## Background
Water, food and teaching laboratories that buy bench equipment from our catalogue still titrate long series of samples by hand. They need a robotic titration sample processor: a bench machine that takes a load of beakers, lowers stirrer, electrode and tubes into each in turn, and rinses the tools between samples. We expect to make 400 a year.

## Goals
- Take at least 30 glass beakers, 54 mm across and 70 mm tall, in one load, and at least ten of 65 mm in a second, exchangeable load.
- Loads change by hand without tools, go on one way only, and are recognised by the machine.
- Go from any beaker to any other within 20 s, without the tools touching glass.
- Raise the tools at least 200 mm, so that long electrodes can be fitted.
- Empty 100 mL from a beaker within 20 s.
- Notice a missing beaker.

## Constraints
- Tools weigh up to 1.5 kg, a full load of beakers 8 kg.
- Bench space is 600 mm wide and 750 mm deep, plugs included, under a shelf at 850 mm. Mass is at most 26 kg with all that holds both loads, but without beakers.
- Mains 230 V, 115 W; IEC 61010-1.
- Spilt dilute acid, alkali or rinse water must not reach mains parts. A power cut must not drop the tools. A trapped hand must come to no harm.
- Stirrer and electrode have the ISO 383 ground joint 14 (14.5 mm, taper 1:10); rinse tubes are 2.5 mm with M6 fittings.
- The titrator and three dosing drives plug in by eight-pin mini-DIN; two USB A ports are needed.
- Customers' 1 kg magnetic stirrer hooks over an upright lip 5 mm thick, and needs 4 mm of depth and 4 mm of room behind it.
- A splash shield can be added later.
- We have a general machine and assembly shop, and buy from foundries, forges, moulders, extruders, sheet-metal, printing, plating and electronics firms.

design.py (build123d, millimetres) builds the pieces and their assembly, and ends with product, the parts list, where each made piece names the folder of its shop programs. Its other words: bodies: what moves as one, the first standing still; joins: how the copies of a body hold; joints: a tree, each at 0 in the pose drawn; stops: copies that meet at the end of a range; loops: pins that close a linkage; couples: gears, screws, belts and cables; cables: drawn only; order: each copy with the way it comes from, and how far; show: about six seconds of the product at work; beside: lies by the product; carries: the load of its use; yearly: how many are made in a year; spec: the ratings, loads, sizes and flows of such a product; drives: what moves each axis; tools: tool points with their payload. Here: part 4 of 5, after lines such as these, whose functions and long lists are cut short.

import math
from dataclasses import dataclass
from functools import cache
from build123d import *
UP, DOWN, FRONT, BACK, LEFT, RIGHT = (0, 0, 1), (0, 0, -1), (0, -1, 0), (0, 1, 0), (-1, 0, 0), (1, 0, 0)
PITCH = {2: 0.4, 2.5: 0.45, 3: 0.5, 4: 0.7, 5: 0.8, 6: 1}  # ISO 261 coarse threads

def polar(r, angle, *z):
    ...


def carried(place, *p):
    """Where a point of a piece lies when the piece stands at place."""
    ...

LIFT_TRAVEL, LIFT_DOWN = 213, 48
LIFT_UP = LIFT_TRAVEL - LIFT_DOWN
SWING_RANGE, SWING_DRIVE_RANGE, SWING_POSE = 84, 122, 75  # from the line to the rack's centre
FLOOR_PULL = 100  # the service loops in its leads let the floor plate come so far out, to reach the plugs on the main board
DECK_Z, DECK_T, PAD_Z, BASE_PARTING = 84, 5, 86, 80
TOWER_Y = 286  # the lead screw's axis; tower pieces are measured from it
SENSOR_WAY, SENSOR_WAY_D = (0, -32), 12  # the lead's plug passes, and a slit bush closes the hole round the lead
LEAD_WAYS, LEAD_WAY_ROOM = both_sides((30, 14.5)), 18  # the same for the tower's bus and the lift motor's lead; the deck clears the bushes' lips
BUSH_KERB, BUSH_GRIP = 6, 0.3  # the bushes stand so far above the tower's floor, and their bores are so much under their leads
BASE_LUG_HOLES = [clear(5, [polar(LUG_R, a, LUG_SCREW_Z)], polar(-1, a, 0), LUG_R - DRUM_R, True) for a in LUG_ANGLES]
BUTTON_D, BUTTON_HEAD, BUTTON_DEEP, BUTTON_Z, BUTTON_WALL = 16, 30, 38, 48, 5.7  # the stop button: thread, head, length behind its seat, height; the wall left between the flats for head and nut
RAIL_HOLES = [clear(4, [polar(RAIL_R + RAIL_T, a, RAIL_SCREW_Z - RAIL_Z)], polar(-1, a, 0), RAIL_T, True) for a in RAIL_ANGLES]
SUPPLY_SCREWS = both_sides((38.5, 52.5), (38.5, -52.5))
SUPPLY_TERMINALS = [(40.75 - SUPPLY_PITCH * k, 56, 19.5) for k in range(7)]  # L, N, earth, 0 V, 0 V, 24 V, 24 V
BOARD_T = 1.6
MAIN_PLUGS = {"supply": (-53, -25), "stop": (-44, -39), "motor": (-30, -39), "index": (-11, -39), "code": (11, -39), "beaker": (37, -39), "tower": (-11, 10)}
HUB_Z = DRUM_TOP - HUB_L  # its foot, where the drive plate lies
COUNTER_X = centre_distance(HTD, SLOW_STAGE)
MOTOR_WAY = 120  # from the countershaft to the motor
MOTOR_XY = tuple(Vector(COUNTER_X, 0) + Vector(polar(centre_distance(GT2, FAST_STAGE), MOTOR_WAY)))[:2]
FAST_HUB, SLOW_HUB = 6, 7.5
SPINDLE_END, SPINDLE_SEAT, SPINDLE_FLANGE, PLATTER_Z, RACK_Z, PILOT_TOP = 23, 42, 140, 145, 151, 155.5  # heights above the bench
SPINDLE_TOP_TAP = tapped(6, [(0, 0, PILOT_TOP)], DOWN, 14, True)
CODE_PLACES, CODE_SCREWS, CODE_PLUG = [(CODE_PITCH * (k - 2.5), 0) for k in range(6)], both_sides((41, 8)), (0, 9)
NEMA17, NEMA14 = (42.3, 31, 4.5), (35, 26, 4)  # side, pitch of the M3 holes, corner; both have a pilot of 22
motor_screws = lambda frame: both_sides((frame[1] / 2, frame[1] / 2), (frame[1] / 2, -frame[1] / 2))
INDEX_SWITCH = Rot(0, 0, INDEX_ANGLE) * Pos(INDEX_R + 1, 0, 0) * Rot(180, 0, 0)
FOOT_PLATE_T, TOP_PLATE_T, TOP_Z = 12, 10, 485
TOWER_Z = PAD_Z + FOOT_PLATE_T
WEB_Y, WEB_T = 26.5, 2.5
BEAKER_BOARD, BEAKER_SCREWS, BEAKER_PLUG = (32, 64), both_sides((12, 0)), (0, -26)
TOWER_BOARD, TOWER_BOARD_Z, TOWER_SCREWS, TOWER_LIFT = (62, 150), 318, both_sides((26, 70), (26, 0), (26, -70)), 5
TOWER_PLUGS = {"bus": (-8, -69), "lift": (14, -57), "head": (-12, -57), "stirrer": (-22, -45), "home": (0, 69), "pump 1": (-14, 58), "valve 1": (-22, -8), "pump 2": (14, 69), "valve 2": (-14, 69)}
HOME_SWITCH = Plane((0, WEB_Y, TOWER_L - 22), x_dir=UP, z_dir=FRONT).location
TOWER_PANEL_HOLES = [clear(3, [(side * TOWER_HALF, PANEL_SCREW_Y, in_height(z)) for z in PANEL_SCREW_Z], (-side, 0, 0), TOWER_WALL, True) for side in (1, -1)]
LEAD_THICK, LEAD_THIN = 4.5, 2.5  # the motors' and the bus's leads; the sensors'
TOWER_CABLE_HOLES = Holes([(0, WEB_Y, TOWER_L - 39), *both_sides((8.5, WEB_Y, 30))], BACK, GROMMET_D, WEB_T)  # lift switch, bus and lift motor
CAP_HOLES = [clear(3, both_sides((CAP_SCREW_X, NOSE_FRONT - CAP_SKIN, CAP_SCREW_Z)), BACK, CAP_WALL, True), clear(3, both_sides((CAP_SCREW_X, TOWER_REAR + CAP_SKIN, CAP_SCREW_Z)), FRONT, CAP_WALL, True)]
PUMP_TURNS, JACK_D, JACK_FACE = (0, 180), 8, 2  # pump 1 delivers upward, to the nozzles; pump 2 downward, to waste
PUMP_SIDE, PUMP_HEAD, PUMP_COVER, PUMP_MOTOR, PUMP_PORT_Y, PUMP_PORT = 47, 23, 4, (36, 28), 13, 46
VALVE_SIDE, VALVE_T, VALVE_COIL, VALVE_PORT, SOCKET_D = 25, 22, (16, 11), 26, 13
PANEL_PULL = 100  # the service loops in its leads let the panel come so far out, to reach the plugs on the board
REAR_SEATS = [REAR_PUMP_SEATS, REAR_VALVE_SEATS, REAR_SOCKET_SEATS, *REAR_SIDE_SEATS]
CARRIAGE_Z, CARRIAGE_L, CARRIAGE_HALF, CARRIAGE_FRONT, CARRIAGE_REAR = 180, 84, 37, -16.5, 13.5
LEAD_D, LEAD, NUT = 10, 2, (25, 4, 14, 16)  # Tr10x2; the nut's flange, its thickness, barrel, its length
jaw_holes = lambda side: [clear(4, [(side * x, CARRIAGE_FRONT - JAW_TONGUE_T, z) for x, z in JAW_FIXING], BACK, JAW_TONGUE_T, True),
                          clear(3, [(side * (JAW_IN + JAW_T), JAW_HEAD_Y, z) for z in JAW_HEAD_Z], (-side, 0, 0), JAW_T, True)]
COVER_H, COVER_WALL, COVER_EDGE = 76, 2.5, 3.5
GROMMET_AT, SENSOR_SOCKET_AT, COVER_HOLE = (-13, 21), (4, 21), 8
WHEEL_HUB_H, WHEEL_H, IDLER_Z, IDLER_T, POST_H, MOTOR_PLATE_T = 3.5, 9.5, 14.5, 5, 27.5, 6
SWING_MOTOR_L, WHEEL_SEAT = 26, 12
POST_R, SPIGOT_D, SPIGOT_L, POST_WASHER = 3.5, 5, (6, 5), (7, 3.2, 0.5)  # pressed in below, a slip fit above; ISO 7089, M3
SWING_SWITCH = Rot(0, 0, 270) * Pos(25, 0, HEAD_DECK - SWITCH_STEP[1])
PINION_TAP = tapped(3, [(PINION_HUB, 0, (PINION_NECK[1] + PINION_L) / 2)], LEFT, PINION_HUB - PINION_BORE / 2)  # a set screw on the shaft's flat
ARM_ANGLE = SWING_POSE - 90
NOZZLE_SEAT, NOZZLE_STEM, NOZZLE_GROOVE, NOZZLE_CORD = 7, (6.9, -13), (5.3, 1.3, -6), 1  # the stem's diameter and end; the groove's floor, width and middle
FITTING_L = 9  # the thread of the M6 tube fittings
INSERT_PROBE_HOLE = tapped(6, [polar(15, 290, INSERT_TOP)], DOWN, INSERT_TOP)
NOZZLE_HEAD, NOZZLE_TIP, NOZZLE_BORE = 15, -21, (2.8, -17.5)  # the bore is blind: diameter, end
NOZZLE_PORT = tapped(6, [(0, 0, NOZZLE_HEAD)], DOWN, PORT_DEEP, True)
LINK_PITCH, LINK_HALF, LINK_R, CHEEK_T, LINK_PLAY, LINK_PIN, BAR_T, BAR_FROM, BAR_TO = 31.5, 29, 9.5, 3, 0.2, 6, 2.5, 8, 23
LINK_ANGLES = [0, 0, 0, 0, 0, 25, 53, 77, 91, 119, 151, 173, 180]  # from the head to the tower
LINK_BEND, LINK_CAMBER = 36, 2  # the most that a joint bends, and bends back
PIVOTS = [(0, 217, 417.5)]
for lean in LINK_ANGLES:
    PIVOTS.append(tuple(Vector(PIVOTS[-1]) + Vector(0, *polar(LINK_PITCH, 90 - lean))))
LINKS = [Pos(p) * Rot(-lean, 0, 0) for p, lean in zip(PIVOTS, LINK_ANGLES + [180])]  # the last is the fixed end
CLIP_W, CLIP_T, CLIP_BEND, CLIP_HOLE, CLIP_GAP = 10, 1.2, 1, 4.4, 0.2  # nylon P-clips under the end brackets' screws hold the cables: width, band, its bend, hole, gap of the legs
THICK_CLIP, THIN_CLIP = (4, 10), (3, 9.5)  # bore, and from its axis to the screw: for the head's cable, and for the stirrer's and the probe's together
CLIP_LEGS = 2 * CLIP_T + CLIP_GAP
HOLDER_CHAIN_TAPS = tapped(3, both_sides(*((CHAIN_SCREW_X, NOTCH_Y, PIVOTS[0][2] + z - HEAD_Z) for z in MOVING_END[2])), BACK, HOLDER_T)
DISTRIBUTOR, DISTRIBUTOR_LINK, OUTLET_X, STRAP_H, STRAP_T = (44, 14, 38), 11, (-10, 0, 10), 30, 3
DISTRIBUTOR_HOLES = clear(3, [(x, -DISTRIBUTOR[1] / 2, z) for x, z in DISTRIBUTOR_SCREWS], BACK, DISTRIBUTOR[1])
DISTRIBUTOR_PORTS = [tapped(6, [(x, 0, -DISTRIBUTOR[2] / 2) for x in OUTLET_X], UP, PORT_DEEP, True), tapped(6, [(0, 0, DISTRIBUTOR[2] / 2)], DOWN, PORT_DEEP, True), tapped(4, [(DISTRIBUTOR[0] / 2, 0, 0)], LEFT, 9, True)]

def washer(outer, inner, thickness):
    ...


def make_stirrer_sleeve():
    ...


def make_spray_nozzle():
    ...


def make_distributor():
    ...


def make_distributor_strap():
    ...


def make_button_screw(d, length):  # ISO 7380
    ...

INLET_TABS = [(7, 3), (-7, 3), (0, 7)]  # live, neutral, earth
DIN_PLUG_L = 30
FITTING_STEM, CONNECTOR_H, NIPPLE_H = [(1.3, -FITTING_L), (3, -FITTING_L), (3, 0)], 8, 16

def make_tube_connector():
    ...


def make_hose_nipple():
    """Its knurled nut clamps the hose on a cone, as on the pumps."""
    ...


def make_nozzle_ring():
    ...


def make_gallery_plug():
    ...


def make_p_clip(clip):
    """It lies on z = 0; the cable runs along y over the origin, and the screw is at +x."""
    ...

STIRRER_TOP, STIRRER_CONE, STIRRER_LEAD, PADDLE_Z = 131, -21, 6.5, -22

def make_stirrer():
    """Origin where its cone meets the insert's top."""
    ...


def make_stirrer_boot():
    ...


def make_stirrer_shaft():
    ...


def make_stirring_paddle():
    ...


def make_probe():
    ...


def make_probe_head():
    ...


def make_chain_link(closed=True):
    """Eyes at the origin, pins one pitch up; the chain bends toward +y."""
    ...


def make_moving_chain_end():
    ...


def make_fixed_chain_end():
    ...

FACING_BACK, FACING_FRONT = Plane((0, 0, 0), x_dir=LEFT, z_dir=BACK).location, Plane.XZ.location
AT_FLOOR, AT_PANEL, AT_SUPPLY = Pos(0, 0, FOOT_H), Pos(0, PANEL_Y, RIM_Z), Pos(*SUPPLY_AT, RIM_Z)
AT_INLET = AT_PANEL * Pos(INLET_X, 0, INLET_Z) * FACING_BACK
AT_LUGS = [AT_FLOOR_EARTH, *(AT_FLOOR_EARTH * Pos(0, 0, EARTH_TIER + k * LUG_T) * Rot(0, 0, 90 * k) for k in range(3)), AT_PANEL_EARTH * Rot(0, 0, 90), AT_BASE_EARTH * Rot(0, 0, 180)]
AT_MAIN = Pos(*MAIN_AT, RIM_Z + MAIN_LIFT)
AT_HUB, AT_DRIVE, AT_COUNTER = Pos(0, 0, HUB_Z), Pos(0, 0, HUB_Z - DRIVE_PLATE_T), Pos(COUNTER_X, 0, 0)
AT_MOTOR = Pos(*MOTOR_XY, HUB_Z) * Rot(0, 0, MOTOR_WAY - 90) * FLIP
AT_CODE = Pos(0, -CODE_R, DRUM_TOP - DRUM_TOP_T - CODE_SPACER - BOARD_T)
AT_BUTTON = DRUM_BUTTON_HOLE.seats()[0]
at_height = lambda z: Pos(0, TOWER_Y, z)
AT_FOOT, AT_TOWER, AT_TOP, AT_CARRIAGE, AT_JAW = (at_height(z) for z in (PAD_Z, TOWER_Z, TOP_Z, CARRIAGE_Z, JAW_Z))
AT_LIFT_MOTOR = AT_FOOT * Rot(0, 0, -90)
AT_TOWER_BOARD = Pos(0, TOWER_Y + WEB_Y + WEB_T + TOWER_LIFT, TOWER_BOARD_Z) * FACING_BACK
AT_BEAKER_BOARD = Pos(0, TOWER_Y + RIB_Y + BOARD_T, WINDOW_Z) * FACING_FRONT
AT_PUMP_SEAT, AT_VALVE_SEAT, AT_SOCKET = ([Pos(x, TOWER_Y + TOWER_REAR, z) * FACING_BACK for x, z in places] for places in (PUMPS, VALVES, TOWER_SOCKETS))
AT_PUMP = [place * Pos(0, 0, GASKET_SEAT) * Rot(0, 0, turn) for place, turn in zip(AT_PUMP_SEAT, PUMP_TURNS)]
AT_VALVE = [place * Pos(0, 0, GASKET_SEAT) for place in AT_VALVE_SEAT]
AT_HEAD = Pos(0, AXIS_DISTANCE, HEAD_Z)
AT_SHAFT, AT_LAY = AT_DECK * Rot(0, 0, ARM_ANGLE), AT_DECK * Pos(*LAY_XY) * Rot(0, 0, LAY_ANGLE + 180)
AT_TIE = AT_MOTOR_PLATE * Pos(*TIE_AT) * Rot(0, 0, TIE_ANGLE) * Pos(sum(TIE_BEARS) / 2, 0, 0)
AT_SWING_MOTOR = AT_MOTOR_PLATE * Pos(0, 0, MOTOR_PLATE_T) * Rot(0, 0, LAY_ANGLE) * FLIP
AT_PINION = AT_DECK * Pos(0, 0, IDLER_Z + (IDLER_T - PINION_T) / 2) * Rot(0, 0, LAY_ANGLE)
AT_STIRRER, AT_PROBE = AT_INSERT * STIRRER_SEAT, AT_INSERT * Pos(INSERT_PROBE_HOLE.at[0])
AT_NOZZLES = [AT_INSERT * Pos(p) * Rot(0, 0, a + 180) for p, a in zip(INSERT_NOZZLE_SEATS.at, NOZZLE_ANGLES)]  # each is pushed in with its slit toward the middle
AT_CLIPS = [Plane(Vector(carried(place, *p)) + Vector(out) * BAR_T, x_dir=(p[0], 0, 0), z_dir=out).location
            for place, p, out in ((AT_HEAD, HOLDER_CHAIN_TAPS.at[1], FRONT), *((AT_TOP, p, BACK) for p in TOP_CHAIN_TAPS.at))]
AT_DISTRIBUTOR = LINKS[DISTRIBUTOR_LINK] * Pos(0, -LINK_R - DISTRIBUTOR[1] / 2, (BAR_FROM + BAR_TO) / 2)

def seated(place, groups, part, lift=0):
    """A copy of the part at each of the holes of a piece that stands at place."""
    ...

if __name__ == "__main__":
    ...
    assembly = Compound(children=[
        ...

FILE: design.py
        AT_STIRRER * make_stirrer_sleeve(),  # Stirrer sleeve-1
        AT_STIRRER * make_stirrer(),  # Stirrer-1
        AT_STIRRER * make_stirrer_shaft(),  # Stirrer shaft-1
        AT_STIRRER * Pos(STIRRER_LEAD, 0, STIRRER_TOP) * make_stirrer_boot(),  # Stirrer boot-1
        AT_STIRRER * Pos(0, 0, PADDLE_Z) * Rot(0, 0, 90) * make_stirring_paddle(),  # Stirring paddle-1
        *[place * make_spray_nozzle() for place in AT_NOZZLES],  # Spray nozzle
        *[place * Pos(0, 0, NOZZLE_GROOVE[2]) * make_nozzle_ring() for place in AT_NOZZLES],  # Nozzle ring
        *[place * Pos(0, 0, NOZZLE_HEAD) * make_tube_connector() for place in AT_NOZZLES],  # Nozzle connector
        AT_PROBE * make_probe(),  # Probe-1
        AT_PROBE * make_probe_head(),  # Probe head-1

        LINKS[0] * make_moving_chain_end(),  # Moving chain end-1
        *[AT_HEAD * HOLDER_CHAIN_TAPS.seats(BAR_T)[k] * make_button_screw(3, 6) for k in (0, 2, 3)],  # Moving end screw
        LINKS[0] * make_chain_link(False),  # Open chain link-1
        *[place * make_chain_link() for place in LINKS[1:-1]],  # Chain link
        LINKS[-1] * make_fixed_chain_end(),  # Fixed chain end-1
        *[place * Pos(-THICK_CLIP[1], 0, 0) * make_p_clip(THICK_CLIP) for place in AT_CLIPS[:2]],  # Head cable clip
        AT_CLIPS[2] * Pos(-THIN_CLIP[1], 0, 0) * make_p_clip(THIN_CLIP),  # Lead clip-1
        *[place * Pos(0, 0, CLIP_LEGS) * washer(*POST_WASHER) for place in AT_CLIPS],  # Clip washer
        AT_CLIPS[0] * Pos(0, 0, CLIP_LEGS + POST_WASHER[2]) * make_button_screw(3, 10),  # Clip screw-1
        *[place * Pos(0, 0, CLIP_LEGS + POST_WASHER[2]) * make_button_screw(3, 12) for place in AT_CLIPS[1:]],  # Fixed end screw
        AT_DISTRIBUTOR * make_distributor(),  # Distributor-1
        AT_DISTRIBUTOR * Pos(0, DISTRIBUTOR[1] / 2 + BAR_T + STRAP_T, 0) * FACING_FRONT * make_distributor_strap(),  # Distributor strap-1
        *seated(AT_DISTRIBUTOR, DISTRIBUTOR_HOLES, make_button_screw(3, 20)),  # Distributor screw
        *seated(AT_DISTRIBUTOR, DISTRIBUTOR_PORTS[0], make_tube_connector()),  # Tube connector
        *seated(AT_DISTRIBUTOR, DISTRIBUTOR_PORTS[1], make_hose_nipple()),  # Hose nipple
        *seated(AT_DISTRIBUTOR, DISTRIBUTOR_PORTS[2], make_gallery_plug()),  # Gallery plug
    ])


# ================================================================ the product
SHELL, COAL, RACK_WHITE, TEAL, BLACK = "#e4e4e6 paint", "#1d1c1f paint", "#eeeef0 plastic", "#14a3b0", "black plastic"
ALUMINIUM, SHEET_ALUMINIUM, EXTRUDED, CAST, STAINLESS, STEEL, ACETAL = "aluminium 6061-T6", "aluminium 5052-H32", "aluminium 6063-T6", "aluminium A356", "stainless steel 303", "steel DC01", "acetal (POM)"
MADE = {
    (CAST, SHELL): ["Base housing", "Drum"],
    (CAST, TEAL + " paint"): ["Head cover"],
    (EXTRUDED, SHELL): ["Tower profile", "Tower nose"],
    (EXTRUDED, COAL): ["Right jaw", "Left jaw"],
    (EXTRUDED, "aluminium"): ["Stop tube", "Upper stop tube"],
    (SHEET_ALUMINIUM, COAL): ["Stirrer rail"],
    (ALUMINIUM, COAL): ["Head plate"],
    (ALUMINIUM, SHELL): ["Foot plate"],
    (ALUMINIUM, "aluminium"): ["Bearing housing", "Countershaft housing", "Platter", "Top plate", "Carriage", "Motor plate", "Spindle outer spacer", "Spindle inner spacer", "Spindle collar",
                               "Countershaft outer spacer", "Countershaft inner spacer", "Countershaft collar", "Swing outer spacer", "Swing inner spacer"],
    (STAINLESS, "stainless steel"): ["Spindle", "Countershaft", "Swing shaft", "Pinion shaft", "Motor pinion", "Head standoff", "End plate"],
    ("stainless steel 304", "stainless steel"): ["Index disc", "Lift flag", "Swing flag", "Bearing retainer", "Distributor strap"],
    ("brass C360", "brass"): ["Guide bolt", "Locating pin", "Swing wheel", "Idler wheel"],
    (STEEL, "black paint"): ["Floor plate"],
    ("structural steel S355", "black paint"): ["Chain holder"],
    (STEEL, SHELL): ["Connector panel", "Rear panel"],
    ("mild steel S235", "zinc steel"): ["Drive plate"],
    ("ABS", TEAL + " plastic"): ["Tower cap"],
    ("PVC", RACK_WHITE): ["Rack floor", "Rack top", "Rack post", "Foot ring", "Magnet holder", "Spare tray", "Spare ring", "Spare top"],
    ("PP", RACK_WHITE): ["Tool insert", "Stirrer sleeve", "Spray nozzle", "Distributor"],
    ("PP", TEAL + " plastic"): ["Rack handle", "Rack knob"],
    ("PP", BLACK): ["Arm"],
    (ACETAL, BLACK): ["Shield collar", "Shield knob", "Shield stud"],
    ("acrylic", BLACK): ["Sensor window"],
    ("rubber NBR", "black rubber"): ["Buffer"],
    ("rubber EPDM", "black rubber"): ["Pump gasket", "Valve gasket"],
    ("FR4", "green plastic"): ["Main board", "Tower board", "Code board", "Beaker board"],
}
STANDARD = {  # name: size, copies
    "Drum screw": ("ISO10642 M5x16", 2), "Rail screw": ("ISO10642 M4x16", 5), "Floor screw": ("ISO7380 M4x12", 10), "Foot screw": ("ISO7380 M5x10", 4),
    "Panel screw": ("ISO7380 M3x5", 4), "Inlet screw": ("ISO10642 M3x6", 2), "Earth screw": ("ISO7380 M4x10", 1), "Supply screw": ("ISO7380 M3x5", 4),
    "Main board screw": ("ISO7380 M3x6", 5), "Housing screw": ("ISO10642 M4x12", 4), "Spindle nut": ("ISO4035 M16x1.5", 2), "Drive plate screw": ("ISO4762 M4x12", 4),
    "Countershaft screw": ("ISO7380 M4x10", 3), "Pulley screw": ("ISO4026 M4x6", 2), "Motor pulley screw": ("ISO4026 M3x4", 1), "Turntable motor screw": ("ISO7380 M3x8", 4),
    "Index switch screw": ("ISO4762 M2.5x6", 2), "Code board screw": ("ISO7380 M3x8", 2), "Platter screw": ("ISO10642 M4x10", 3), "Rack floor screw": ("ISO10642 M4x16", 9),
    "Rack top screw": ("ISO10642 M4x16", 6), "Knob stud": ("ROD M6x55", 1), "Magnet holder screw": ("ISO10642 M4x16", 2), "Code magnet": ("MAGNET 8x4", 3),
    "Spare tray screw": ("ISO10642 M4x25", 3), "Spare top screw": ("ISO10642 M4x16", 3), "Spare magnet": ("MAGNET 8x4", 2), "Tower dowel": ("ISO2338 4x12", 2),
    "Tower bolt": ("ISO4762 M5x16", 4), "Lift motor screw": ("ISO4762 M3x12", 4), "Rod screw": ("ISO10642 M5x16", 2), "Foot plate screw": ("ISO10642 M4x20", 6),
    "Top plate screw": ("ISO10642 M4x20", 6), "Cap screw": ("ISO10642 M3x10", 4), "Beaker board screw": ("ISO7380 M3x6", 2), "Lift switch screw": ("ISO4762 M2.5x6", 2),
    "Tower board screw": ("ISO7380 M3x5", 6), "Rear panel screw": ("ISO10642 M3x6", 8), "Pump screw": ("ISO7380 M3x35", 8), "Valve screw": ("ISO7380 M3x30", 4),
    "Socket screw": ("ISO7380 M3x5", 2), "Shield knob stud": ("ROD M4x20", 2), "Shield stud screw": ("ISO7380 M4x14", 2), "Lead nut screw": ("ISO4762 M3x10", 4),
    "Lift flag screw": ("ISO7380 M3x6", 2), "Jaw screw": ("ISO10642 M4x12", 4), "Head screw": ("ISO10642 M3x12", 4), "Retainer screw": ("ISO4762 M2x6", 3),
    "Drive pin": ("ISO2338 3x8", 1), "Wheel screw": ("ISO10642 M4x10", 1), "Swing switch screw": ("ISO4762 M2.5x8", 2), "Motor plate screw": ("ISO4762 M3x12", 3),
    "Swing motor screw": ("ISO7380 M3x10", 4), "Cover screw": ("ISO4762 M3x16", 2), "Sensor socket nut": ("ISO4035 M8x0.75", 1), "Chain holder screw": ("ISO10642 M3x8", 2),
    "Arm screw": ("ISO4762 M2x10", 3), "Limit screw": ("ISO4762 M3x10", 2), "Insert screw": ("ISO4026 M2.5x5", 1), "Moving end screw": ("ISO7380 M3x6", 3),
    "Fixed end screw": ("ISO7380 M3x12", 2), "Distributor screw": ("ISO7380 M3x20", 2), "Spare knob screw": ("ISO10642 M4x16", 3), "Knob lock nut": ("ISO4035 M6", 1),
    "Foot nut": ("CLINCH M5", 4), "Inlet nut": ("CLINCH M3", 2), "Rear panel nut": ("CLINCH M3", 22), "Main board standoff": ("STANDOFF M3x10", 5),
    "Floor earth screw": ("ISO7380 M4x16", 1), "Panel earth stud": ("STUD M4x8", 1), "Earth nut": ("ISO4032 M4", 3), "Arm washer": ("ISO7089 M2", 3),
    "Platter dowel": ("ISO2338 4x10", 1), "Foot ring screw": ("ISO10642 M4x16", 4), "Flag pin": ("ISO2338 2x6", 1), "Pinion screw": ("ISO4026 M3x3", 1),
    "Motor plate washer": ("ISO7089 M3", 3), "Stirrer socket nut": ("ISO4035 M8x1", 1), "Stop button nut": ("ISO4035 M16x1", 1), "Clip washer": ("ISO7089 M3", 3), "Clip screw": ("ISO7380 M3x10", 1), "Nozzle ring": ("ORING 5x1", 3),
    "Spindle bearing outer": ("BEARING 6004", 2), "Spindle bearing inner": ("BEARING 6004", 2), "Countershaft bearing outer": ("BEARING 608", 2), "Countershaft bearing inner": ("BEARING 608", 2),
    "Screw bearing outer": ("BEARING 688", 1), "Screw bearing inner": ("BEARING 688", 1), "Swing bearing outer": ("BEARING 6903", 2), "Swing bearing inner": ("BEARING 6903", 2),
}
COPIES = {**{name: count for name, (_, count) in STANDARD.items()},
          "Foot": 4, "Earth lug": 6, "Earth lock washer": 4, "Earth tooth washer": 3, "Bus socket": 4, "Code board spacer": 2, "Rack post": 6, "Guide rod": 2, "Stop tube": 2, "Upper stop tube": 2, "Buffer": 4, "Sensor window": 3,
          "Tower board standoff": 6, "Pump": 2, "Pump cover": 2, "Valve": 2, "Shield collar": 2, "Shield knob": 2, "Shield stud": 2, "Guide bush": 4,
          "Pinion bush": 2, "Head standoff": 3, "Spray nozzle": 3, "Chain link": 12, "Tube connector": 3, "Nozzle connector": 3,
          "Pump gasket": 2, "Valve gasket": 2, "Lead bush": 2, "Head cable clip": 2}


def each(*names):
    """All copies of these pieces; a name with its number stands for that copy."""
    return [copy for name in names for copy in ([name] if name[-1].isdigit() else [f"{name}-{k + 1}" for k in range(COPIES.get(name, 1))])]


def thread(d, start, end, male=False, pitch=None):
    return {"male": male, "d": d, "pitch": pitch or PITCH[d], "from": list(start), "to": list(end)}


def bought(name, material, finish, grams, *threads, **more):
    return {"bought": name, "material": material, "finish": finish, "grams": grams, **({"threads": list(threads)} if threads else {}), **more}


def standoff(length):
    return bought(f"hexagon standoff M3 x {length}, male and female", "brass", "nickel", round(0.2 * length + 0.3, 1), thread(3, (0, 0, 0), (0, 0, -6), True), thread(3, (0, 0, length), (0, 0, max(length - 7, 0.5))))


def stepper(name, frame, grams):
    return bought(name, "laminated steel", "black paint", grams, *(thread(3, (x, y, 0), (x, y, -4.5)) for x, y in motor_screws(frame)))


def pulley(name, grams, screw=0, bore=0, hub=0, hub_l=0):
    return bought("timing pulley " + name, "aluminium 6061", "aluminium", grams, *([thread(screw, (hub / 2, 0, hub_l / 2), (bore / 2, 0, hub_l / 2))] if screw else []))


TURNTABLE_MOTOR, SWING_MOTOR = "NEMA stepper motor 17, 42 x 40, D shaft 5 x 24 with a flat of 20, 0.42 N m, 24 V driver 1.2 A", "NEMA stepper motor 14, 35 x 26, D shaft 5 x 20 with a flat of 18, 0.12 N m, 24 V driver 0.6 A"
LIFT_MOTOR = "lead screw stepper motor 17 x 48, Tr10 x 2, 405 long with end journal, 24 V driver 1.2 A"
CHAIN, STIRRER, PUMP, PROBE = "energy chain 45 x 14, pitch 31.5, R 50, with end brackets", "rod stirrer, motor 12 V 2 W, ground joint 14", "diaphragm pump 24 V 6 W, 450 mL/min", "temperature probe Pt1000"
SUPPLY, CONNECTOR = "switch-mode mains supply in a cage, 24 V 4.5 A, 129 x 97 x 30, with terminal cover", "connector M6 with sealing lip, for 2.5 mm FEP tube"
UNITS = {
    "Foot": bought("rubber foot 36 x 9, screw hole M5", "rubber", "dark grey rubber", 11),
    "Mains inlet": bought("IEC appliance inlet C14, 10 A, with fuse 2 A slow, screwed, 4.8 mm tabs", "pa6", BLACK, 18),
    "Mains plug": bought("mains cord set with IEC C13 connector", "PVC", "light grey plastic", 35),
    "Earth lug": bought("ring terminal M4, earth", "copper", "tin", 1),
    "Earth lock washer": bought("spring lock washer M4, DIN 127 B, 4.1 x 7.6 x 0.9", "zinc steel", "zinc steel", 0.2),
    "Earth tooth washer": bought("serrated lock washer M4, DIN 6798 A, 4.3 x 8 x 0.5", "zinc steel", "zinc steel", 0.2),
    "Deck seal": bought("silicone sealant", "silicone", "white rubber", 1.7), "Tower seal": bought("silicone sealant", "silicone", "white rubber", 0.9),
    "Power supply": bought(SUPPLY, "aluminium", "aluminium", 340, *(thread(3, (x, y, 0), (x, y, 2.2)) for x, y in SUPPLY_SCREWS)),
    "Terminal cover": bought(SUPPLY, "PC V0", "clear", 3),
    "Code board spacer": bought("aluminium round spacer M3 x 3, plain, outside 6", "aluminium", "aluminium", 0.2), "Tower board standoff": standoff(TOWER_LIFT),
    "Bus socket": bought("mini-DIN socket, 8 pins, for boards", "PBT-GF30", BLACK, 4),
    "USB socket": bought("USB A socket, two stacked, for boards", "steel", "nickel", 5),
    "Controller plug": bought("mini-DIN plug, 8 pins, moulded on its cable", "PVC", "dark grey plastic", 8),
    "Tower socket": bought("mini-DIN panel socket, 9 pins", "PBT-GF30", BLACK, 6),
    "Tower plug": bought("mini-DIN plug, 9 pins, moulded on its cable", "PVC", "grey plastic", 8),
    "Stirrer socket": bought("DC panel socket 5.5 x 2.1, insulated, M8 x 1", "PBT-GF30", BLACK, 2, thread(JACK_D, (0, 0, 0), (0, 0, -8), True, 1)),
    "Stirrer plug": bought("DC plug 5.5 x 2.1, moulded on its cable", "PVC", "grey plastic", 4),
    "Stop button": bought("emergency stop button M16 x 1, latching, one break contact, sealed", "PA6-GF30", "red plastic", 20, thread(BUTTON_D, (0, 0, 0), (0, 0, -14.5), True, 1)),
    "Spindle key": bought("parallel key A 6 x 6 x 25", "steel C45", "steel", 6.7), "Swing key": bought("parallel key A 4 x 4 x 8", "steel C45", "steel", 0.9),
    "Spindle pulley": pulley("HTD 3M, 90 teeth, 9 mm belt, bore 20, keyway, without flanges", 205),
    "Small slow pulley": pulley("HTD 3M, 18 teeth, 9 mm belt, bore 8", 11, 4, 8, 20, SLOW_HUB),
    "Large fast pulley": pulley("GT2, 80 teeth, 6 mm belt, bore 8, without flanges", 50, 4, 8, 22, FAST_HUB),
    "Motor pulley": pulley("GT2, 16 teeth, 6 mm belt, bore 5", 3, 3, 5, 13, FAST_HUB),
    "Fast belt": bought("timing belt round-tooth 2 mm, 6 wide, endless, 232 long, 116 teeth", "rubber", "black rubber", 2, flexible=True),
    "Slow belt": bought("timing belt round-tooth 3 mm, 9 wide, endless, 330 long, 110 teeth", "rubber", "black rubber", 6.5, flexible=True),
    "Turntable motor": stepper(TURNTABLE_MOTOR, NEMA17, 270), "Turntable motor shaft": bought(TURNTABLE_MOTOR, STAINLESS, "ground steel", 9),
    "Lift motor": stepper(LIFT_MOTOR, NEMA17, 330),
    "Lead screw": bought(LIFT_MOTOR, "stainless steel 304", "rolled steel", 250, thread(LEAD_D, (0, 0, 3), (0, 0, TOP_Z - PAD_Z - 1), True, LEAD)),
    "Lead nut": bought("flanged lead screw nut Tr10 x 2", "bronze", "brass", 24, thread(LEAD_D, (0, 0, -NUT[1]), (0, 0, NUT[3]), False, LEAD)),
    "Swing motor": stepper(SWING_MOTOR, NEMA14, 120), "Swing motor shaft": bought(SWING_MOTOR, STAINLESS, "ground steel", 6),
    "Home switch": bought("slotted optical switch 5 V, slot 3", "PC", BLACK, 2),
    "Guide rod": bought("hardened and ground shaft 12 h6 x 400, one end tapped M5", "hardened shaft steel", "chrome", 353, thread(5, (0, 0, 0), (0, 0, 14))),
    "Guide bush": bought("flanged polymer bush 12 x 14 x 12", ACETAL, "dark grey plastic", 1),
    "Pinion bush": bought("sintered bronze bush 4 x 8 x 4", "sintered bronze", "bronze", 1),
    "Pump": bought(PUMP, "PP", "light grey plastic", 180), "Pump cover": bought(PUMP, "PA6-GF30", BLACK, 12),
    "Valve": bought("solenoid valve 2/2 PTFE, 24 V 2 W", "PTFE", "white plastic", 55),
    **{name: bought(CONNECTOR, "PP", "white plastic", 0.5, thread(6, (0, 0, 0), (0, 0, -FITTING_L), True)) for name in ("Tube connector", "Nozzle connector")},
    "Hose nipple": bought("screwed union M6 with sealing lip and clamping nut, for 4 x 6 hose", "PP", "white plastic", 1.3, thread(6, (0, 0, 0), (0, 0, -FITTING_L), True)),
    "Gallery plug": bought("blanking plug M4 x 8 with sealing lip", "PVDF", "white plastic", 0.4, thread(4, (0, 0, 0), (0, 0, -8), True)),
    "Grommet": bought("slit rubber grommet 4.2 x 13", "rubber", "grey rubber", 1),
    "Cable bush": bought("slit rubber cable grommet sleeve 2.2 x 12 x 26", "rubber", "black rubber", 3.7), "Lead bush": bought("slit rubber cable grommet sleeve 4.2 x 12 x 19", "rubber", "black rubber", 2.5),
    "Drum bush": bought("rubber cable grommet sleeve 15 x 20 x 11", "rubber", "black rubber", 2.2),
    "Head cable clip": bought("nylon P-clip 4 mm, 10 wide, M4, black", "pa6", BLACK, 0.55), "Lead clip": bought("nylon P-clip 3 mm, 10 wide, M4, black", "pa6", BLACK, 0.5),
    "Cable tie": bought("nylon cable tie 2.5 wide, drawn round a plate's web", "PA6", "white plastic", 0.15),
    "Sensor socket": bought("circular socket M8 for an arm's touch sensor", "brass", "nickel", 5, thread(8, (0, 0, 0), (0, 0, -7), True, 0.75)),
    "Stirrer": bought(STIRRER, "PP", "#dcdcde plastic", 75), "Stirrer shaft": bought(STIRRER, STAINLESS, "stainless steel", 4), "Stirrer boot": bought(STIRRER, "PVC", BLACK, 0.3),
    "Stirring paddle": bought("push-on stirring propeller 12 x 54 for a rod stirrer", "PP", "#dcdcde plastic", 2.5),
    "Probe": bought(PROBE, "PTFE", "white plastic", 2, thread(6, (0, 0, 0), (0, 0, -13), True)), "Probe head": bought(PROBE, "PP", "#0e6f74 plastic", 1),
    **{name: bought(CHAIN, "PA6-GF30", "#2e2c30 plastic", grams) for name, grams in (("Chain link", 12), ("Open chain link", 10), ("Moving chain end", 17), ("Fixed chain end", 13))},
}
# Set screws, the wheel screw, the knobs' studs, the tower's bolts and the screws of motors, lead nut and jaws go in with thread locker, which also seals them and is not listed
pieces = {name: {"folder": name.lower().replace(" ", "_"), "material": material, "finish": finish} for (material, finish), names in MADE.items() for name in names}
pieces |= {name: {"bought": size} for name, (size, _) in STANDARD.items()} | UNITS
for name in STANDARD:
    if "screw" in name and name not in ("Rail screw", "Shield stud screw"):
        pieces[name]["finish"] = "stainless steel"
pieces["Spindle"]["threads"] = [thread(16, (0, 0, SPINDLE_END), (0, 0, SPINDLE_SEAT - 3), True, 1.5), thread(6, (0, 0, PILOT_TOP), (0, 0, PILOT_TOP - SPINDLE_TOP_TAP.depth))]
pieces["Spray nozzle"]["threads"] = [thread(6, (0, 0, NOZZLE_HEAD), (0, 0, NOZZLE_HEAD - NOZZLE_PORT.depth))]
pieces["Tool insert"]["threads"] = [thread(6, p, (*p[:2], 0)) for p in INSERT_PROBE_HOLE.at]

LINK_BODIES = [f"link {k + 1}" for k in range(len(LINK_ANGLES))]
LINK_COPIES = each("Open chain link", "Chain link")
bodies = {
    "base": [],
    "turntable": each("Spindle", "Spindle bearing inner", "Spindle inner spacer", "Spindle collar", "Index disc", "Spindle key", "Spindle pulley", "Spindle nut", "Platter", "Platter screw", "Platter dowel", "Guide bolt", "Locating pin",
                      "Rack floor", "Rack post", "Rack top", "Rack floor screw", "Rack top screw", "Rack handle-1", "Rack knob", "Knob stud", "Knob lock nut", "Foot ring", "Foot ring screw",
                      "Magnet holder", "Magnet holder screw", "Code magnet"),
    "countershaft": each("Countershaft", "Countershaft bearing inner", "Countershaft inner spacer", "Countershaft collar", "Large fast pulley", "Small slow pulley", "Pulley screw"),
    "turntable rotor": each("Turntable motor shaft", "Motor pulley", "Motor pulley screw"),
    "lift": each("Carriage", "Guide bush", "Lead nut", "Lead nut screw", "Lift flag", "Lift flag screw", "Right jaw", "Left jaw", "Jaw screw", "Head screw", "Head plate", "Swing bearing outer",
                 "Swing outer spacer", "Bearing retainer", "Retainer screw", "Pinion bush", "Home switch-3", "Swing switch screw", "Head standoff", "Motor plate", "Motor plate washer", "Motor plate screw", "Swing motor",
                 "Swing motor screw", "Head cover", "Cover screw", "Grommet-1", "Sensor socket", "Sensor socket nut", "Chain holder", "Chain holder screw", "Moving chain end", "Moving end screw",
                 "Cable tie", "Head cable clip-1", "Clip washer-1", "Clip screw"),
    "lift rotor": each("Lead screw", "Screw bearing inner"),
    "arm": each("Swing shaft", "Swing bearing inner", "Swing inner spacer", "Drive pin", "Swing key", "Swing wheel", "Flag pin", "Swing flag", "End plate", "Wheel screw", "Arm", "Arm washer", "Arm screw", "Limit screw", "Tool insert",
                "Insert screw", "Stirrer sleeve", "Stirrer", "Stirrer boot", "Spray nozzle", "Nozzle ring", "Nozzle connector", "Probe", "Probe head"),
    "pinion shaft": each("Pinion shaft", "Idler wheel"),
    "swing rotor": each("Swing motor shaft", "Motor pinion", "Pinion screw"),
    "stirrer": each("Stirrer shaft", "Stirring paddle"),
    **{body: [copy] for body, copy in zip(LINK_BODIES, LINK_COPIES)},
}
bodies[LINK_BODIES[DISTRIBUTOR_LINK]] += each("Distributor", "Distributor strap", "Distributor screw", "Tube connector", "Hose nipple", "Gallery plug")


def point(place, *p):
    return [round(v, 2) for v in carried(place, *p)]


def hinge(name, on, moves, at, axis=UP, **more):
    return {"name": name, "type": "hinge", "on": on, "moves": moves, "at": list(at), "axis": list(axis), **more}


BENDS = [b - a for a, b in zip(LINK_ANGLES, LINK_ANGLES[1:] + [180])]
SWING_AXIS = point(AT_HEAD, 0, 0, 0)
joints = [
    hinge("turntable", "base", "turntable", (0, 0, HUB_Z), after={"lift": 60}),
    hinge("countershaft", "base", "countershaft", (COUNTER_X, 0, HUB_Z)),
    hinge("turntable rotor", "base", "turntable rotor", (*MOTOR_XY, HUB_Z)),
    # The buffers end this range; over a beaker the controller stops the lift at the work height that the user has set.
    {"name": "lift", "type": "slide", "on": "base", "moves": "lift", "at": [0, TOWER_Y, CARRIAGE_Z], "axis": list(UP), "range": [-LIFT_DOWN, LIFT_UP]},
    hinge("lift rotor", "base", "lift rotor", (0, TOWER_Y, PAD_Z)),
    # The controller's range for this arm; its two limit screws stop it just outside. With one screw, the groove leaves other arms the drive's 122 degrees.
    hinge("swing", "lift", "arm", SWING_AXIS, range=[-SWING_POSE, SWING_RANGE - SWING_POSE], after={"lift": 60}),
    hinge("pinion shaft", "lift", "pinion shaft", point(AT_LAY, 0, 0, 0)),
    hinge("swing rotor", "lift", "swing rotor", SWING_AXIS),
    hinge("stirrer", "arm", "stirrer", point(AT_STIRRER, 0, 0, 0), Plane(AT_STIRRER).z_dir),
    # Stops inside the links' eyes set these ranges, and are not drawn
    *[hinge(f"chain {k + 1}", (LINK_BODIES + ["base"])[k + 1], LINK_BODIES[k], PIVOTS[k + 1], RIGHT, range=[-LINK_CAMBER - BENDS[k], LINK_BEND - BENDS[k]], limp=True) for k in reversed(range(len(LINK_BODIES)))],
]


def put(names, way=None, travel=40, **more):
    step = {"put": each(*names) if isinstance(names, tuple) else names if isinstance(names, list) else each(names), **more}
    return step | ({"from": list(way), "travel": travel} if way else {})


def group(name, steps, way, travel):
    return [{"group": name, "steps": steps}, put(["@" + name], way, travel)]


def screwed(name, groups, place=Location(), travel=30):
    """One step for each group of holes, against the way that they are drilled."""
    names, steps = iter(each(name)), []
    for h in groups:
        way = place.position - Vector(carried(place, *h.way))
        steps.append(put([next(names) for _ in h.at], [round(v, 4) for v in way], travel))
    return steps


def pressed_in(name, groups):
    """One step for each group of holes, from their far side."""
    return [step | {"from": [-v for v in step["from"]]} for step in screwed(name, groups, travel=4)]


def earthed(lugs, washer, fastener, way, land=0):
    """The serrated washer on a land, ring terminals, and the lock washer and the nut or screw over them."""
    return [put(name, way, 15) for name in (*[f"Earth tooth washer-{land}"] * bool(land), *(f"Earth lug-{k}" for k in lugs), f"Earth lock washer-{washer}", fastener)]


def bearing(name, k, way, travel):
    return put([f"{name} bearing outer-{k}", f"{name} bearing inner-{k}"], way, travel)


SIDES = ((1, RIGHT), (2, LEFT))
countershaft_steps = [put("Countershaft housing"), bearing("Countershaft", 2, DOWN, 30), put("Countershaft outer spacer", DOWN, 25), put("Countershaft inner spacer", DOWN, 25),
                      bearing("Countershaft", 1, DOWN, 12), put("Countershaft", UP, 75)]
drive_steps = [put("Drive plate"), *group("countershaft", countershaft_steps, UP, 50), put("Countershaft screw", DOWN, 15), put(("Turntable motor", "Turntable motor shaft"), UP, 30),
               put("Turntable motor screw", DOWN, 12), put("Countershaft collar", DOWN, 45), put("Large fast pulley", DOWN), put("Pulley screw-1", RIGHT, 30), put("Small slow pulley", DOWN, 25),
               put("Pulley screw-2", RIGHT, 12), put("Motor pulley", DOWN, 22), put("Motor pulley screw", polar(1, MOTOR_WAY - 90, 0), 10), put("Fast belt", in_place="wound")]
carriage_steps = [put("Carriage"), put(("Guide bush-1", "Guide bush-2"), DOWN, 15), put(("Guide bush-3", "Guide bush-4"), UP, 15), put("Lead nut", DOWN, 20), put("Lead nut screw", DOWN, 15),
                  put("Lift flag", BACK, 5), put("Lift flag screw", BACK, 10), put(("Right jaw", "Left jaw"), FRONT, 10), put("Jaw screw", FRONT, 15)]
profile_steps = [put("Tower profile"), put(("Grommet-2", "Grommet-3", "Grommet-4"), FRONT, 8), put("Home switch-2", FRONT, 50), put("Lift switch screw", FRONT, 50), put("Tower board standoff", BACK), put("Tower board", BACK), put("Tower board screw", BACK)]
nose_steps = [put("Tower nose"), put("Sensor window", FRONT, 5), put("Beaker board", BACK, 15), put("Beaker board screw", BACK, 15)]

rear_steps = [put("Rear panel"), *pressed_in("Rear panel nut", REAR_SEATS), put(("Pump gasket", "Valve gasket"), BACK, 5), *(put((f"Pump-{k}", f"Pump cover-{k}"), BACK, 32) for k in (1, 2)), put("Pump screw", BACK, 40),
              put("Valve", BACK, 20), put("Valve screw", BACK, 35), put("Tower socket", BACK, 20), put("Socket screw", BACK, 10), put("Stirrer socket", BACK, 15), put("Stirrer socket nut", FRONT, 15)]
tower_steps = [put("Foot plate"), put("Guide rod", UP, 10), put("Rod screw", DOWN, 20), put(("Lift motor", "Lead screw"), DOWN, 410), put("Lift motor screw", UP, 20),
               put(("Stop tube-1", "Stop tube-2"), UP, 400), put(("Buffer-1", "Buffer-2"), UP, 375), *group("carriage", carriage_steps, UP, 310),
               put(("Buffer-3", "Buffer-4"), UP, 67), put("Upper stop tube", UP, 62), *group("profile", profile_steps, BACK, 70), *group("nose", nose_steps, FRONT, 45),
               put("Foot plate screw", DOWN, 25), *group("top plate", [put("Top plate"), bearing("Screw", 1, DOWN, 8)], UP, 12), put("Top plate screw", UP, 25),
               *group("rear panel", rear_steps, BACK, PANEL_PULL), *screwed("Rear panel screw", TOWER_PANEL_HOLES, travel=10), put("Tower cap", UP, 30), *screwed("Cap screw", CAP_HOLES, travel=12),
               *(put(f"{name}-{k}", way, 22) for name in ("Shield knob stud", "Shield collar", "Shield knob", "Shield stud", "Shield stud screw") for k, way in SIDES)]
panel_steps = [put("Connector panel"), put("Inlet nut", FRONT, 4), put("Panel earth stud", BACK, 10)]
chassis_steps = [put("Floor plate"), put("Foot nut", UP, 4), put(("Floor earth screw", "Main board standoff"), DOWN, 18), put("Foot", DOWN, 5), put("Foot screw", DOWN, 15),
                 *group("connector panel", panel_steps, UP, 5), put("Panel screw", UP, 60), *earthed([5], 3, "Earth nut-3", FRONT, 2), *earthed([1], 1, "Earth nut-1", UP, 1), *earthed([2, 3, 4], 2, "Earth nut-2", UP),
                 put("Mains inlet", BACK, 35), put("Inlet screw", BACK, 10), put(("Power supply", "Terminal cover"), UP, 5), put("Supply screw", DOWN, 12),
                 *group("main board", [put("Main board"), put(("Bus socket", "USB socket"), UP, 5)], UP, 55), put("Main board screw", UP, 10)]
pinion_steps = [put(("Swing motor", "Swing motor shaft")), put("Motor pinion", DOWN, 20), *screwed("Pinion screw", [PINION_TAP], AT_PINION, 6)]
motor_steps = [put("Motor plate"), put("Pinion bush-2", DOWN, 8), *group("motor with pinion", pinion_steps, UP, 25), put("Swing motor screw", DOWN, 12)]
cover_steps = [put("Head cover"), put("Grommet-1", UP, 8), put("Sensor socket", UP, 10), put("Sensor socket nut", DOWN, 75)]
shaft_steps = [put("Swing shaft"), put("Drive pin", DOWN, 8)]
head_steps = [put("Head plate"), put("Head standoff", UP, 10), bearing("Swing", 1, UP, 22), put("Swing outer spacer", UP, 15), put("Swing inner spacer", UP, 15), bearing("Swing", 2, UP, 10), put("Pinion bush-1", UP, 6),
              put("Bearing retainer", UP, 5), put("Retainer screw", UP, 8), *group("swing shaft", shaft_steps, DOWN, 35), put("Swing key", path=[list(polar(4, ARM_ANGLE, 0)), [0, 0, 15]]),
              *group("swing wheel", [put("Swing wheel"), put("Flag pin", UP, 6)], UP, 15), put("Swing flag", UP, 5), put("End plate", UP, 5), put("Wheel screw", UP, 12), put("Home switch-3", FRONT, 15), put("Swing switch screw", UP, 20),
              *group("pinion shaft", [put("Pinion shaft"), put("Idler wheel", UP, 20)], UP, 20), *group("swing motor", motor_steps, UP, 22),
              put("Motor plate washer", UP), put("Motor plate screw", UP), put("Cable tie", in_place="tied"), *group("cover", cover_steps, UP, 72), put("Cover screw", DOWN, 25), put("Chain holder", BACK, 15), put("Chain holder screw", BACK, 20)]
arm_steps = [put("Arm"), put("Limit screw", UP, 12), *group("insert", [put("Tool insert"), put("Stirrer sleeve", Plane(AT_STIRRER).z_dir, 24)], UP, 22), put("Insert screw", polar(1, ARM_ANGLE + 90, 0), 8)]
knob_steps = [put("Rack knob"), put("Knob stud", DOWN, 18), put("Knob lock nut", DOWN, 48)]
rack_steps = [put("Rack floor"), put(("Rack post", "Rack handle-1"), UP, 5), put("Rack floor screw", DOWN, 20),
              *group("magnet holder", [put("Magnet holder"), put("Code magnet", DOWN, 6)], DOWN, 5), put("Magnet holder screw", UP, 20), put("Foot ring", DOWN, 18), put("Foot ring screw", UP, 20),
              put("Rack top", UP, 15), put("Rack top screw", UP, 20)]
# Each endless belt is hooked over its small pulley, slid onto the large one, which has no flanges, and tightened in the slots ("wound"), the chain's links are snapped together ("opened"), and the sealant is gunned in ("poured")
order = [
    put("Base housing"), put("Drum", FRONT, 140), *screwed("Drum screw", BASE_LUG_HOLES, travel=20), put("Deck seal", in_place="poured"), put("Drum bush", BACK, 12),
    put("Stirrer rail", UP, 50), *screwed("Rail screw", RAIL_HOLES, travel=20), put("Code board spacer", DOWN, 120), put("Code board", DOWN, 120), put("Code board screw", DOWN, 120), put("Stop button", FRONT, 45), put("Stop button nut", BACK, 60),
    put("Bearing housing", UP, 55), put("Housing screw", UP, 15), bearing("Spindle", 2, DOWN, 130), put("Spindle outer spacer", DOWN, 115), put("Spindle inner spacer", DOWN, 115), bearing("Spindle", 1, DOWN, 90),
    *group("turntable drive", drive_steps, DOWN, 120), put("Drive plate screw", DOWN, 80), *group("spindle", [put("Spindle"), put("Platter dowel", UP, 8)], UP, 120),
    put("Spindle collar", DOWN, 75), put("Spindle key", path=[[5, 0, 0], [0, 0, -65]]), put("Index disc", DOWN, 60),
    put("Home switch-1", path=[[-10, 0, 0], [0, 0, -70]]), put("Index switch screw", DOWN, 75), put("Spindle pulley", DOWN, 60), put("Spindle nut-1", DOWN, 35), put("Spindle nut-2", DOWN, 30),
    put("Slow belt", in_place="wound"), *group("platter", [put("Platter"), put(("Guide bolt", "Locating pin"), UP, 12)], UP, 22), put("Platter screw", UP, 12),
    put("Tower dowel", UP, 10), *group("tower", tower_steps, UP, 55), put("Tower bolt", DOWN, 85), put("Tower seal", in_place="poured"), put(("Cable bush", "Lead bush"), DOWN, 90), *earthed([6], 4, "Earth screw", DOWN, 3),
    *group("chassis", chassis_steps, DOWN, FLOOR_PULL), put("Floor screw", DOWN, 15),
    *group("head", head_steps, FRONT, 25), *screwed("Head screw", [jaw_holes(side)[1] for side in (1, -1)], travel=15),
    put("Moving chain end", UP, 60), put("Moving end screw", FRONT, 30), put("Head cable clip-1", FRONT, 20), put("Clip washer-1", FRONT, 20), put("Clip screw", FRONT, 30),
    put("Fixed chain end", BACK, 20), put(("Head cable clip-2", "Lead clip"), BACK, 20), put(("Clip washer-2", "Clip washer-3"), BACK, 20), put("Fixed end screw", BACK, 25), *(put(link, in_place="opened") for link in LINK_COPIES),
    put("Distributor strap", path=[point(Rot(-LINK_ANGLES[DISTRIBUTOR_LINK], 0, 0), 0, 4, 0), point(Rot(-LINK_ANGLES[DISTRIBUTOR_LINK], 0, 0), 0, 0, 100)]),
    *group("distributor", [put("Distributor"), *screwed("Tube connector", DISTRIBUTOR_PORTS[:1], AT_DISTRIBUTOR, 14), *screwed("Hose nipple", DISTRIBUTOR_PORTS[1:2], AT_DISTRIBUTOR, 14),
                           put("Gallery plug", RIGHT, 10)], BACK, 10),
    *screwed("Distributor screw", [DISTRIBUTOR_HOLES], AT_DISTRIBUTOR, 20),
    *group("arm", arm_steps, DOWN, 10), put("Arm washer", DOWN, 6), put("Arm screw", DOWN, 15),
    {"group": "rack", "steps": rack_steps}, put(["@rack"], path=[[0, 0, 35], [0, -400, 0]]), *group("rack knob", knob_steps, UP, 70),
    *(step for k in (1, 2, 3) for step in group(f"nozzle {k}", [put(f"Spray nozzle-{k}"), put(f"Nozzle ring-{k}", DOWN, 17), put(f"Nozzle connector-{k}", UP, 14)], UP, 25)), put(("Probe", "Probe head"), UP, 35),
    *group("stirrer", [put(("Stirrer", "Stirrer boot", "Stirrer shaft")), put("Stirring paddle", -Plane(AT_STIRRER).z_dir, 15)], Plane(AT_STIRRER).z_dir, 90),
    put(("Tower plug", "Stirrer plug", "Controller plug", "Mains plug"), BACK, 20),
    *group("spare rack", [put("Spare tray"), put("Spare magnet", DOWN, 6), put(("Spare ring", "Rack handle-2"), UP, 8), put(("Spare tray screw", "Spare knob screw"), DOWN, 32), put("Spare top", UP, 25), put("Spare top screw", UP, 20)], UP, 10),
]


def cable(d, finish, *stops):
    """stops: a point on the base, or (body, point), or (body, point, direction); elsewhere it heads from neighbour to neighbour."""
    stops = [s if isinstance(s[0], str) else ("base", s) for s in stops]
    through = []
    for k, (body, p, *way) in enumerate(stops):
        p, before, after = Vector(p), Vector(stops[max(k - 1, 0)][1]), Vector(stops[min(k + 1, len(stops) - 1)][1])
        heading = Vector(way[0]) if way else sum(((b - a).normalized() for a, b in ((before, p), (p, after)) if (b - a).length), Vector())
        through.append([body, [round(v, 2) for v in p], [round(v, 3) for v in heading.normalized()]])
    return {"d": d, "finish": finish, "through": through}


def in_chain(x, y, first, last):
    """Through the links from first down to last, toward the head."""
    return [(LINK_BODIES[k], point(LINKS[k], x, y, LINK_PITCH / 2), -Plane(LINKS[k]).z_dir) for k in range(first, last - 1, -1)]


def plug(place, at, leaving):
    """A lead's end on a board's connector."""
    return "base", point(place, *at, BOARD_T), Plane(place).z_dir * leaving


def terminal(k, leaving):
    """A wire's way under the terminal cover, from its screw or to it."""
    x, y, z = SUPPLY_TERMINALS[k]
    return [("base", point(AT_SUPPLY, x, y + out, z + 1), (0, leaving, 0)) for out in (0, 10)[::leaving]]


def on(body, place, *points):
    return [(body, point(place, *p)) for p in points]


def motor_lead(body, place, frame, length):
    return body, point(place, 0, -frame[0] / 2 - 3, 4.5 - length), Plane(place).y_dir


def in_clip(body, k, clip, way, dx=0, dy=0):
    """Into a P-clip and out of it, up or down."""
    x, y, z = carried(AT_CLIPS[k], -clip[1], 0, CLIP_T + clip[0] / 2)
    return [(body, (x + dx, y + dy, z + end * way[2] * CLIP_W / 2), way) for end in (-1, 1)]


def up_the_tower(side):
    """From the base through a bush in the foot plate, then under the carriage and through the web."""
    (x, y), grommet = LEAD_WAYS[0], TOWER_CABLE_HOLES.at[1]
    return [*(("base", (side * x, TOWER_Y + y, z), UP) for z in (PAD_Z, TOWER_Z + BUSH_KERB / 2)), *tower((side * 22, 12, 119), (side * 12, 18, 126)),
            ("base", point(AT_TOWER, side * grommet[0], WEB_Y + 1.5, grommet[2]), BACK), *tower((side * 9, 40, 133), (side * 10, 47, 147))]


tower = lambda *points: on("base", at_height(0), *points)
LEAD_GREY, TUBE, HOSE = "grey plastic", "#a9e6de plastic", "white plastic"
inlet_tab = lambda k: ("base", point(AT_INLET, *INLET_TABS[k], -32), FRONT)
EARTH, lug = "#9acd32 plastic", lambda k, leaving: ("base", point(AT_LUGS[k], 14, 0, 2), Plane(AT_LUGS[k]).x_dir * leaving)
nozzle = lambda k: ("arm", point(AT_NOZZLES[k], 0, 0, NOZZLE_HEAD + CONNECTOR_H), DOWN)
port = lambda place, reach, leaving=1: ("base", point(place, 0, reach, PUMP_PORT_Y), Plane(place).y_dir * math.copysign(1, reach) * leaving)
tower_plug = lambda k, up=0: ("base", point(AT_SOCKET[k], 0, up, DIN_PLUG_L + 1.5), BACK)


def rinse_tube(k, x, *loop):
    body = LINK_BODIES[DISTRIBUTOR_LINK]
    return cable(2.5, TUBE, (body, point(AT_DISTRIBUTOR, OUTLET_X[k], 0, -DISTRIBUTOR[2] / 2 - CONNECTOR_H), -Plane(AT_DISTRIBUTOR).z_dir),
                 *on(LINK_BODIES[DISTRIBUTOR_LINK - 1], LINKS[DISTRIBUTOR_LINK - 1], ((OUTLET_X[k] + x) / 2, -13, BAR_FROM)), *in_chain(x, -1, DISTRIBUTOR_LINK - 2, 1), *loop)


# Rails: mains 100-240 V, 115 W, fuse 2 A slow in the inlet -> supply, 24 V 4.5 A -> main board. Its two converters give 5 V 1 A for the controller, hub and sensors alone,
# and 5 V 2 A for the outside sockets; the tower board's give 5 V and 12 V 0.5 A.
# Main board, behind a fuse of 4 A: turntable motor (driver A1, 1.2 A), index switch, code board, beaker board, tower bus (24 V, fuse 2 A, serial), three bus sockets (self-resetting
# fuses of 0.5 A on 24 V and 0.2 A on 5 V each), two USB sockets (each a switch that limits at 0.5 A and reports to the hub, and 150 uF), controller socket.
# Tower board: lift motor (driver A1, 1.2 A), swing motor and its home switch (driver A2, 0.6 A, by the head socket), lift home switch, two pumps and two valves
# (a self-resetting fuse of 0.5 A for each pair), stirrer socket (12 V from a bridge, both ways). The stirrer's lead hangs in a bow, with slack for the whole swing.
# Every lead to the rear panel has a service loop for PANEL_PULL, and every lead from the housing to the floor plate one for FLOOR_PULL; the earth wire goes taut last.
# The sensor socket's lead lies in a loop on the swing motor, so the cover lifts clear of the motor's plug. P-clips hold the head's cable at both ends of the chain, and the thin leads at its fixed end.
# The lift's driver reports its load: up or down, the controller stops and backs off at 60 N. The swing bearings bear the drive's whole 200 N without it.
# The lead screw locks itself and the other two axes carry no weight round them, so none has a brake. The stop button's lead holds a relay of 5 A on the main board,
# through which the turntable motor and the tower bus get their 24 V.
# The controller's and the probe's cables go on to a titrator. The short probe reads the room over the sample; the sample's own sensor is the titrator's electrode, which goes
# in the free ground joint. The open unions take the user's hoses: valve 1 from the rinse canister, valve 2 from the suction tip (stiff, so outside the chain), pump 2 to waste
cables = [
    cable(2, "brown plastic", inlet_tab(0), (-70, 269, 39), (-54, 270, 41), (-37, 269, 36), *terminal(0, -1)),
    cable(2, "blue plastic", inlet_tab(1), (-57, 271, 37), (-45, 267, 34), *terminal(1, -1)),
    cable(2, EARTH, inlet_tab(2), (-67, 269, 44), (-62, 265, 30), (-66, 272, 18), lug(0, -1)),
    cable(2, EARTH, lug(1, 1), (-62, 277, 21), (-50, 270, 29), *terminal(2, -1)),
    cable(2, EARTH, lug(2, 1), (-99, 299, 27), (-101, 293, 44), (-103, 298, 58), lug(4, -1)),
    cable(2, EARTH, lug(3, 1), (-122, 278, 30), (-123, 264, 52), (-120, 222, 64), (-102, 206, 68), (-85, 224, 68), (-84, 268, 70), (-70, 285, 73), lug(5, -1)),
    *[cable(2, colour, *terminal(k, 1), (x, 269, 42), (x + 2, 260, 50 + k), (x + 14, 243, 50 + k), (-20, 238, 48 + k), plug(AT_MAIN, (MAIN_PLUGS["supply"][0], MAIN_PLUGS["supply"][1] + dy), -1))
      for k, x, dy, colour in ((4, -82, -2.5, BLACK), (6, -87, 2.5, "red plastic"))],
    cable(3.5, LEAD_GREY, plug(AT_MAIN, MAIN_PLUGS["motor"], 1), (34, 212, 46), (66, 200, 54), (76, 178, 54), (56, 164, 52), (24, 165, 49), (6, 146, 48), (3, 110, 47), (8, 98, 70), (18, 96, 108),
          motor_lead("base", AT_MOTOR, NEMA17, 40)),
    cable(2.5, LEAD_GREY, plug(AT_MAIN, MAIN_PLUGS["index"], 1), (52, 215, 38), (80, 204, 38), (88, 182, 38), (68, 170, 38), (22, 170, 40), (1, 148, 41), (0, 110, 42), (-45, 60, 55), (-52, 8, 68),
          ("base", point(AT_DRIVE * INDEX_SWITCH, 6, 0, 9), RIGHT)),
    cable(3, LEAD_GREY, plug(AT_MAIN, MAIN_PLUGS["code"], 1), (75, 217, 42), (94, 204, 46), (90, 182, 46), (62, 178, 46), (20, 176, 47), (-3, 150, 47), (-4, 110, 47), (-55, 70, 75), (-66, 0, 100),
          (-20, -66, 104), ("base", point(AT_CODE, *CODE_PLUG, 0), UP)),
    cable(LEAD_THIN, LEAD_GREY, plug(AT_MAIN, MAIN_PLUGS["stop"], 1), (4, 200, 38), (-7, 165, 35), ("base", (-4, 113, 42), FRONT), (-18, 88, 31), (-60, 66, 24), (-92, 5, 22), (-72, -52, 26), (-28, -70, 42),
          ("base", point(AT_BUTTON, 0, 0, -BUTTON_DEEP), FRONT)),
    cable(LEAD_THIN, LEAD_GREY, plug(AT_MAIN, MAIN_PLUGS["beaker"], 1), (100, 216, 48), (100, 192, 64), (72, 180, 66), (42, 198, 66), (10, 240, 58), ("base", (0, TOWER_Y + SENSOR_WAY[1], 75), UP),
          ("base", (0, TOWER_Y + SENSOR_WAY[1], 105), UP), plug(AT_BEAKER_BOARD, BEAKER_PLUG, 1)[:2] + (UP,)),
    cable(LEAD_THICK, LEAD_GREY, plug(AT_MAIN, MAIN_PLUGS["tower"], 1), (54, 265, 45), (84, 251, 52), (104, 272, 55), (85, 294, 57), (50, 298, 59), *up_the_tower(1), *tower((12, 44, 198), (11, 56, 233)),
          plug(AT_TOWER_BOARD, TOWER_PLUGS["bus"], -1)),
    cable(LEAD_THICK, LEAD_GREY, motor_lead("base", AT_LIFT_MOTOR, NEMA17, 48)[:2] + (LEFT,), *tower((-36, 3, 47), (-41, 10, 59)), *up_the_tower(-1), *tower((-26, 50, 183), (-35, 52, 222), (-21, 54, 251)),
          plug(AT_TOWER_BOARD, TOWER_PLUGS["lift"], -1)),
    cable(LEAD_THIN, LEAD_GREY, plug(AT_TOWER_BOARD, TOWER_PLUGS["home"], 1), *tower((-12, 47, 402), (-14, 46, 428), (-5, 40, 443)), ("base", point(AT_TOWER, *TOWER_CABLE_HOLES.at[0]), FRONT),
          *tower((-8, 19, 449), (-17, 19, 464), (-9, 18, 478)), ("base", point(AT_TOWER * HOME_SWITCH, 6, 0, 9), DOWN)),
    *[cable(2.2, LEAD_GREY, plug(AT_TOWER_BOARD, TOWER_PLUGS[name], 1), *tower(*way), ("base", point(place, *end))) for name, place, end, way in (
        ("pump 1", AT_PUMP[0], (0, -PUMP_MOTOR[0] / 2, -14), [(15, 52, 360), (13, 53, 329), (23, 53, 322), (33, 53, 329), (30, 53, 375)]),
        ("pump 2", AT_PUMP[1], (0, -PUMP_MOTOR[0] / 2, -14), [(-14, 53, 376), (-4, 45, 333), (-35, 52, 305), (5, 52, 277), (-6, 53, 244)]),
        ("valve 1", AT_VALVE[0], (0, VALVE_COIL[0] / 2, -7), [(18, 56, 322), (13, 57, 356), (3, 57, 362), (-6, 57, 355), (2, 57, 318)]),
        ("valve 2", AT_VALVE[1], (0, VALVE_COIL[0] / 2, -7), [(8, 50, 390), (-12, 55, 402), (-13, 55, 429), (-22, 55, 435), (-32, 55, 429), (-28, 55, 390)]))],
    cable(3.5, LEAD_GREY, plug(AT_TOWER_BOARD, TOWER_PLUGS["head"], 1), *tower((18, 56, 257), (37, 55, 234), (16, 42, 204), (30, 55, 173), (24, 32, 142)), ("base", point(AT_SOCKET[0], 0, 0, -14), BACK)),
    cable(LEAD_THIN, LEAD_GREY, plug(AT_TOWER_BOARD, TOWER_PLUGS["stirrer"], 1), *tower((30, 50, 263), (32, 55, 235), (35, 57, 191), (13, 58, 170), (-17, 55, 165), (-24, 36, 148)),
          ("base", point(AT_SOCKET[1], 0, 0, -13), BACK)),
    cable(LEAD_THICK, LEAD_GREY, tower_plug(0), *tower((16, 111, 137), (12, 114, 165), (4, 104, 250), (-3, 100, 437)), *in_clip("base", 1, THICK_CLIP, UP), *in_chain(8, 3.5, 12, 1), *on("lift", AT_HEAD, (-1, 24, 135)),
          *in_clip("lift", 0, THICK_CLIP, DOWN), *(("lift", point(AT_HEAD, *GROMMET_AT, z), DOWN) for z in (COVER_H, COVER_H - 4)),
          ("lift", point(AT_SWING_MOTOR, 0, -NEMA14[0] / 2 - 3 - LEAD_THICK / 2, 4.5 - SWING_MOTOR_L), DOWN)),
    cable(LEAD_THIN, LEAD_GREY, *on("lift", AT_HEAD, (*GROMMET_AT, COVER_H - 6), (-22, 14, 66), (-27, 2, 55), (-25, -11, 53)), ("lift", point(AT_TIE, 0, 0, MOTOR_PLATE_T + LEAD_THIN / 2), Plane(AT_TIE).y_dir),
          *on("lift", AT_HEAD, (-4, -30, 42), (0, -32, 36)), ("lift", point(AT_HEAD * SWING_SWITCH, 3, 0, 17), DOWN)),
    cable(1.5, LEAD_GREY, *on("lift", AT_HEAD, (*GROMMET_AT, COVER_H - 6), *((*at, COVER_H - 5.5) for at in ((-15, 8), (-13, -8), (0, -14), (7, -3), (-8, 10))), (-7, 22, COVER_H - 9),
                              (SENSOR_SOCKET_AT[0], SENSOR_SOCKET_AT[1] + 2, COVER_H - 7))),
    *[cable(1.6, "#8d8d90 plastic", tower_plug(1, -2 * core), *tower((-12, 112 + core, 150), (-4, 106 + core, 250), (-9, 100 + core, 430)), *in_clip("base", 2, THIN_CLIP, UP, 0.5, core),
            *in_chain(1, -1 - core, 12, 12), *in_chain(14, -1 - core, 11, 1),
            ("lift", (18, 204, 443 + core)), ("lift", (23, 178, 433 + core)), ("arm", (49, 164, 428 + core)), ("arm", (66, 178, 428 + core)),
            ("arm", point(AT_STIRRER, STIRRER_LEAD - 1.5 * core, 0, STIRRER_TOP + 7), -Plane(AT_STIRRER).z_dir)) for core in (-0.9, 0.9)],
    cable(1.6, "#77777a plastic", *tower((70, 150, 0.8), (20, 140, 0.8), (-14, 128, 30), (-14, 120, 150), (-8, 107, 250), (-13, 100, 430)), *in_clip("base", 2, THIN_CLIP, UP, -1),
          *in_chain(-18, -1, 12, 1), ("lift", (-12, 205, 443)), ("lift", (7, 190, 420)), ("arm", (48, 171, 403)),
          ("arm", (85, 157, 382)), ("arm", (109, 150, 334)), ("arm", point(AT_PROBE, 0, 0, 19), DOWN)),
    rinse_tube(0, -14, ("lift", (-22, 191, 413)), ("lift", (-9, 160, 374)), ("arm", (27, 147, 349)), ("arm", (75, 140, 334)), ("arm", (107, 146, 321)), nozzle(2)),
    rinse_tube(1, -10, ("lift", (-8, 197, 428)), ("lift", (14, 176, 409)), ("arm", (66, 152, 396)), ("arm", (79, 152, 378)), ("arm", (77, 161, 345)), nozzle(1)),
    rinse_tube(2, -6, ("lift", (-5, 187, 407)), ("lift", (22, 158, 362)), ("arm", (77, 143, 339)), ("arm", (124, 131, 342)), ("arm", (159, 129, 357)), ("arm", (157, 148, 364)), ("arm", (135, 173, 346)), nozzle(0)),
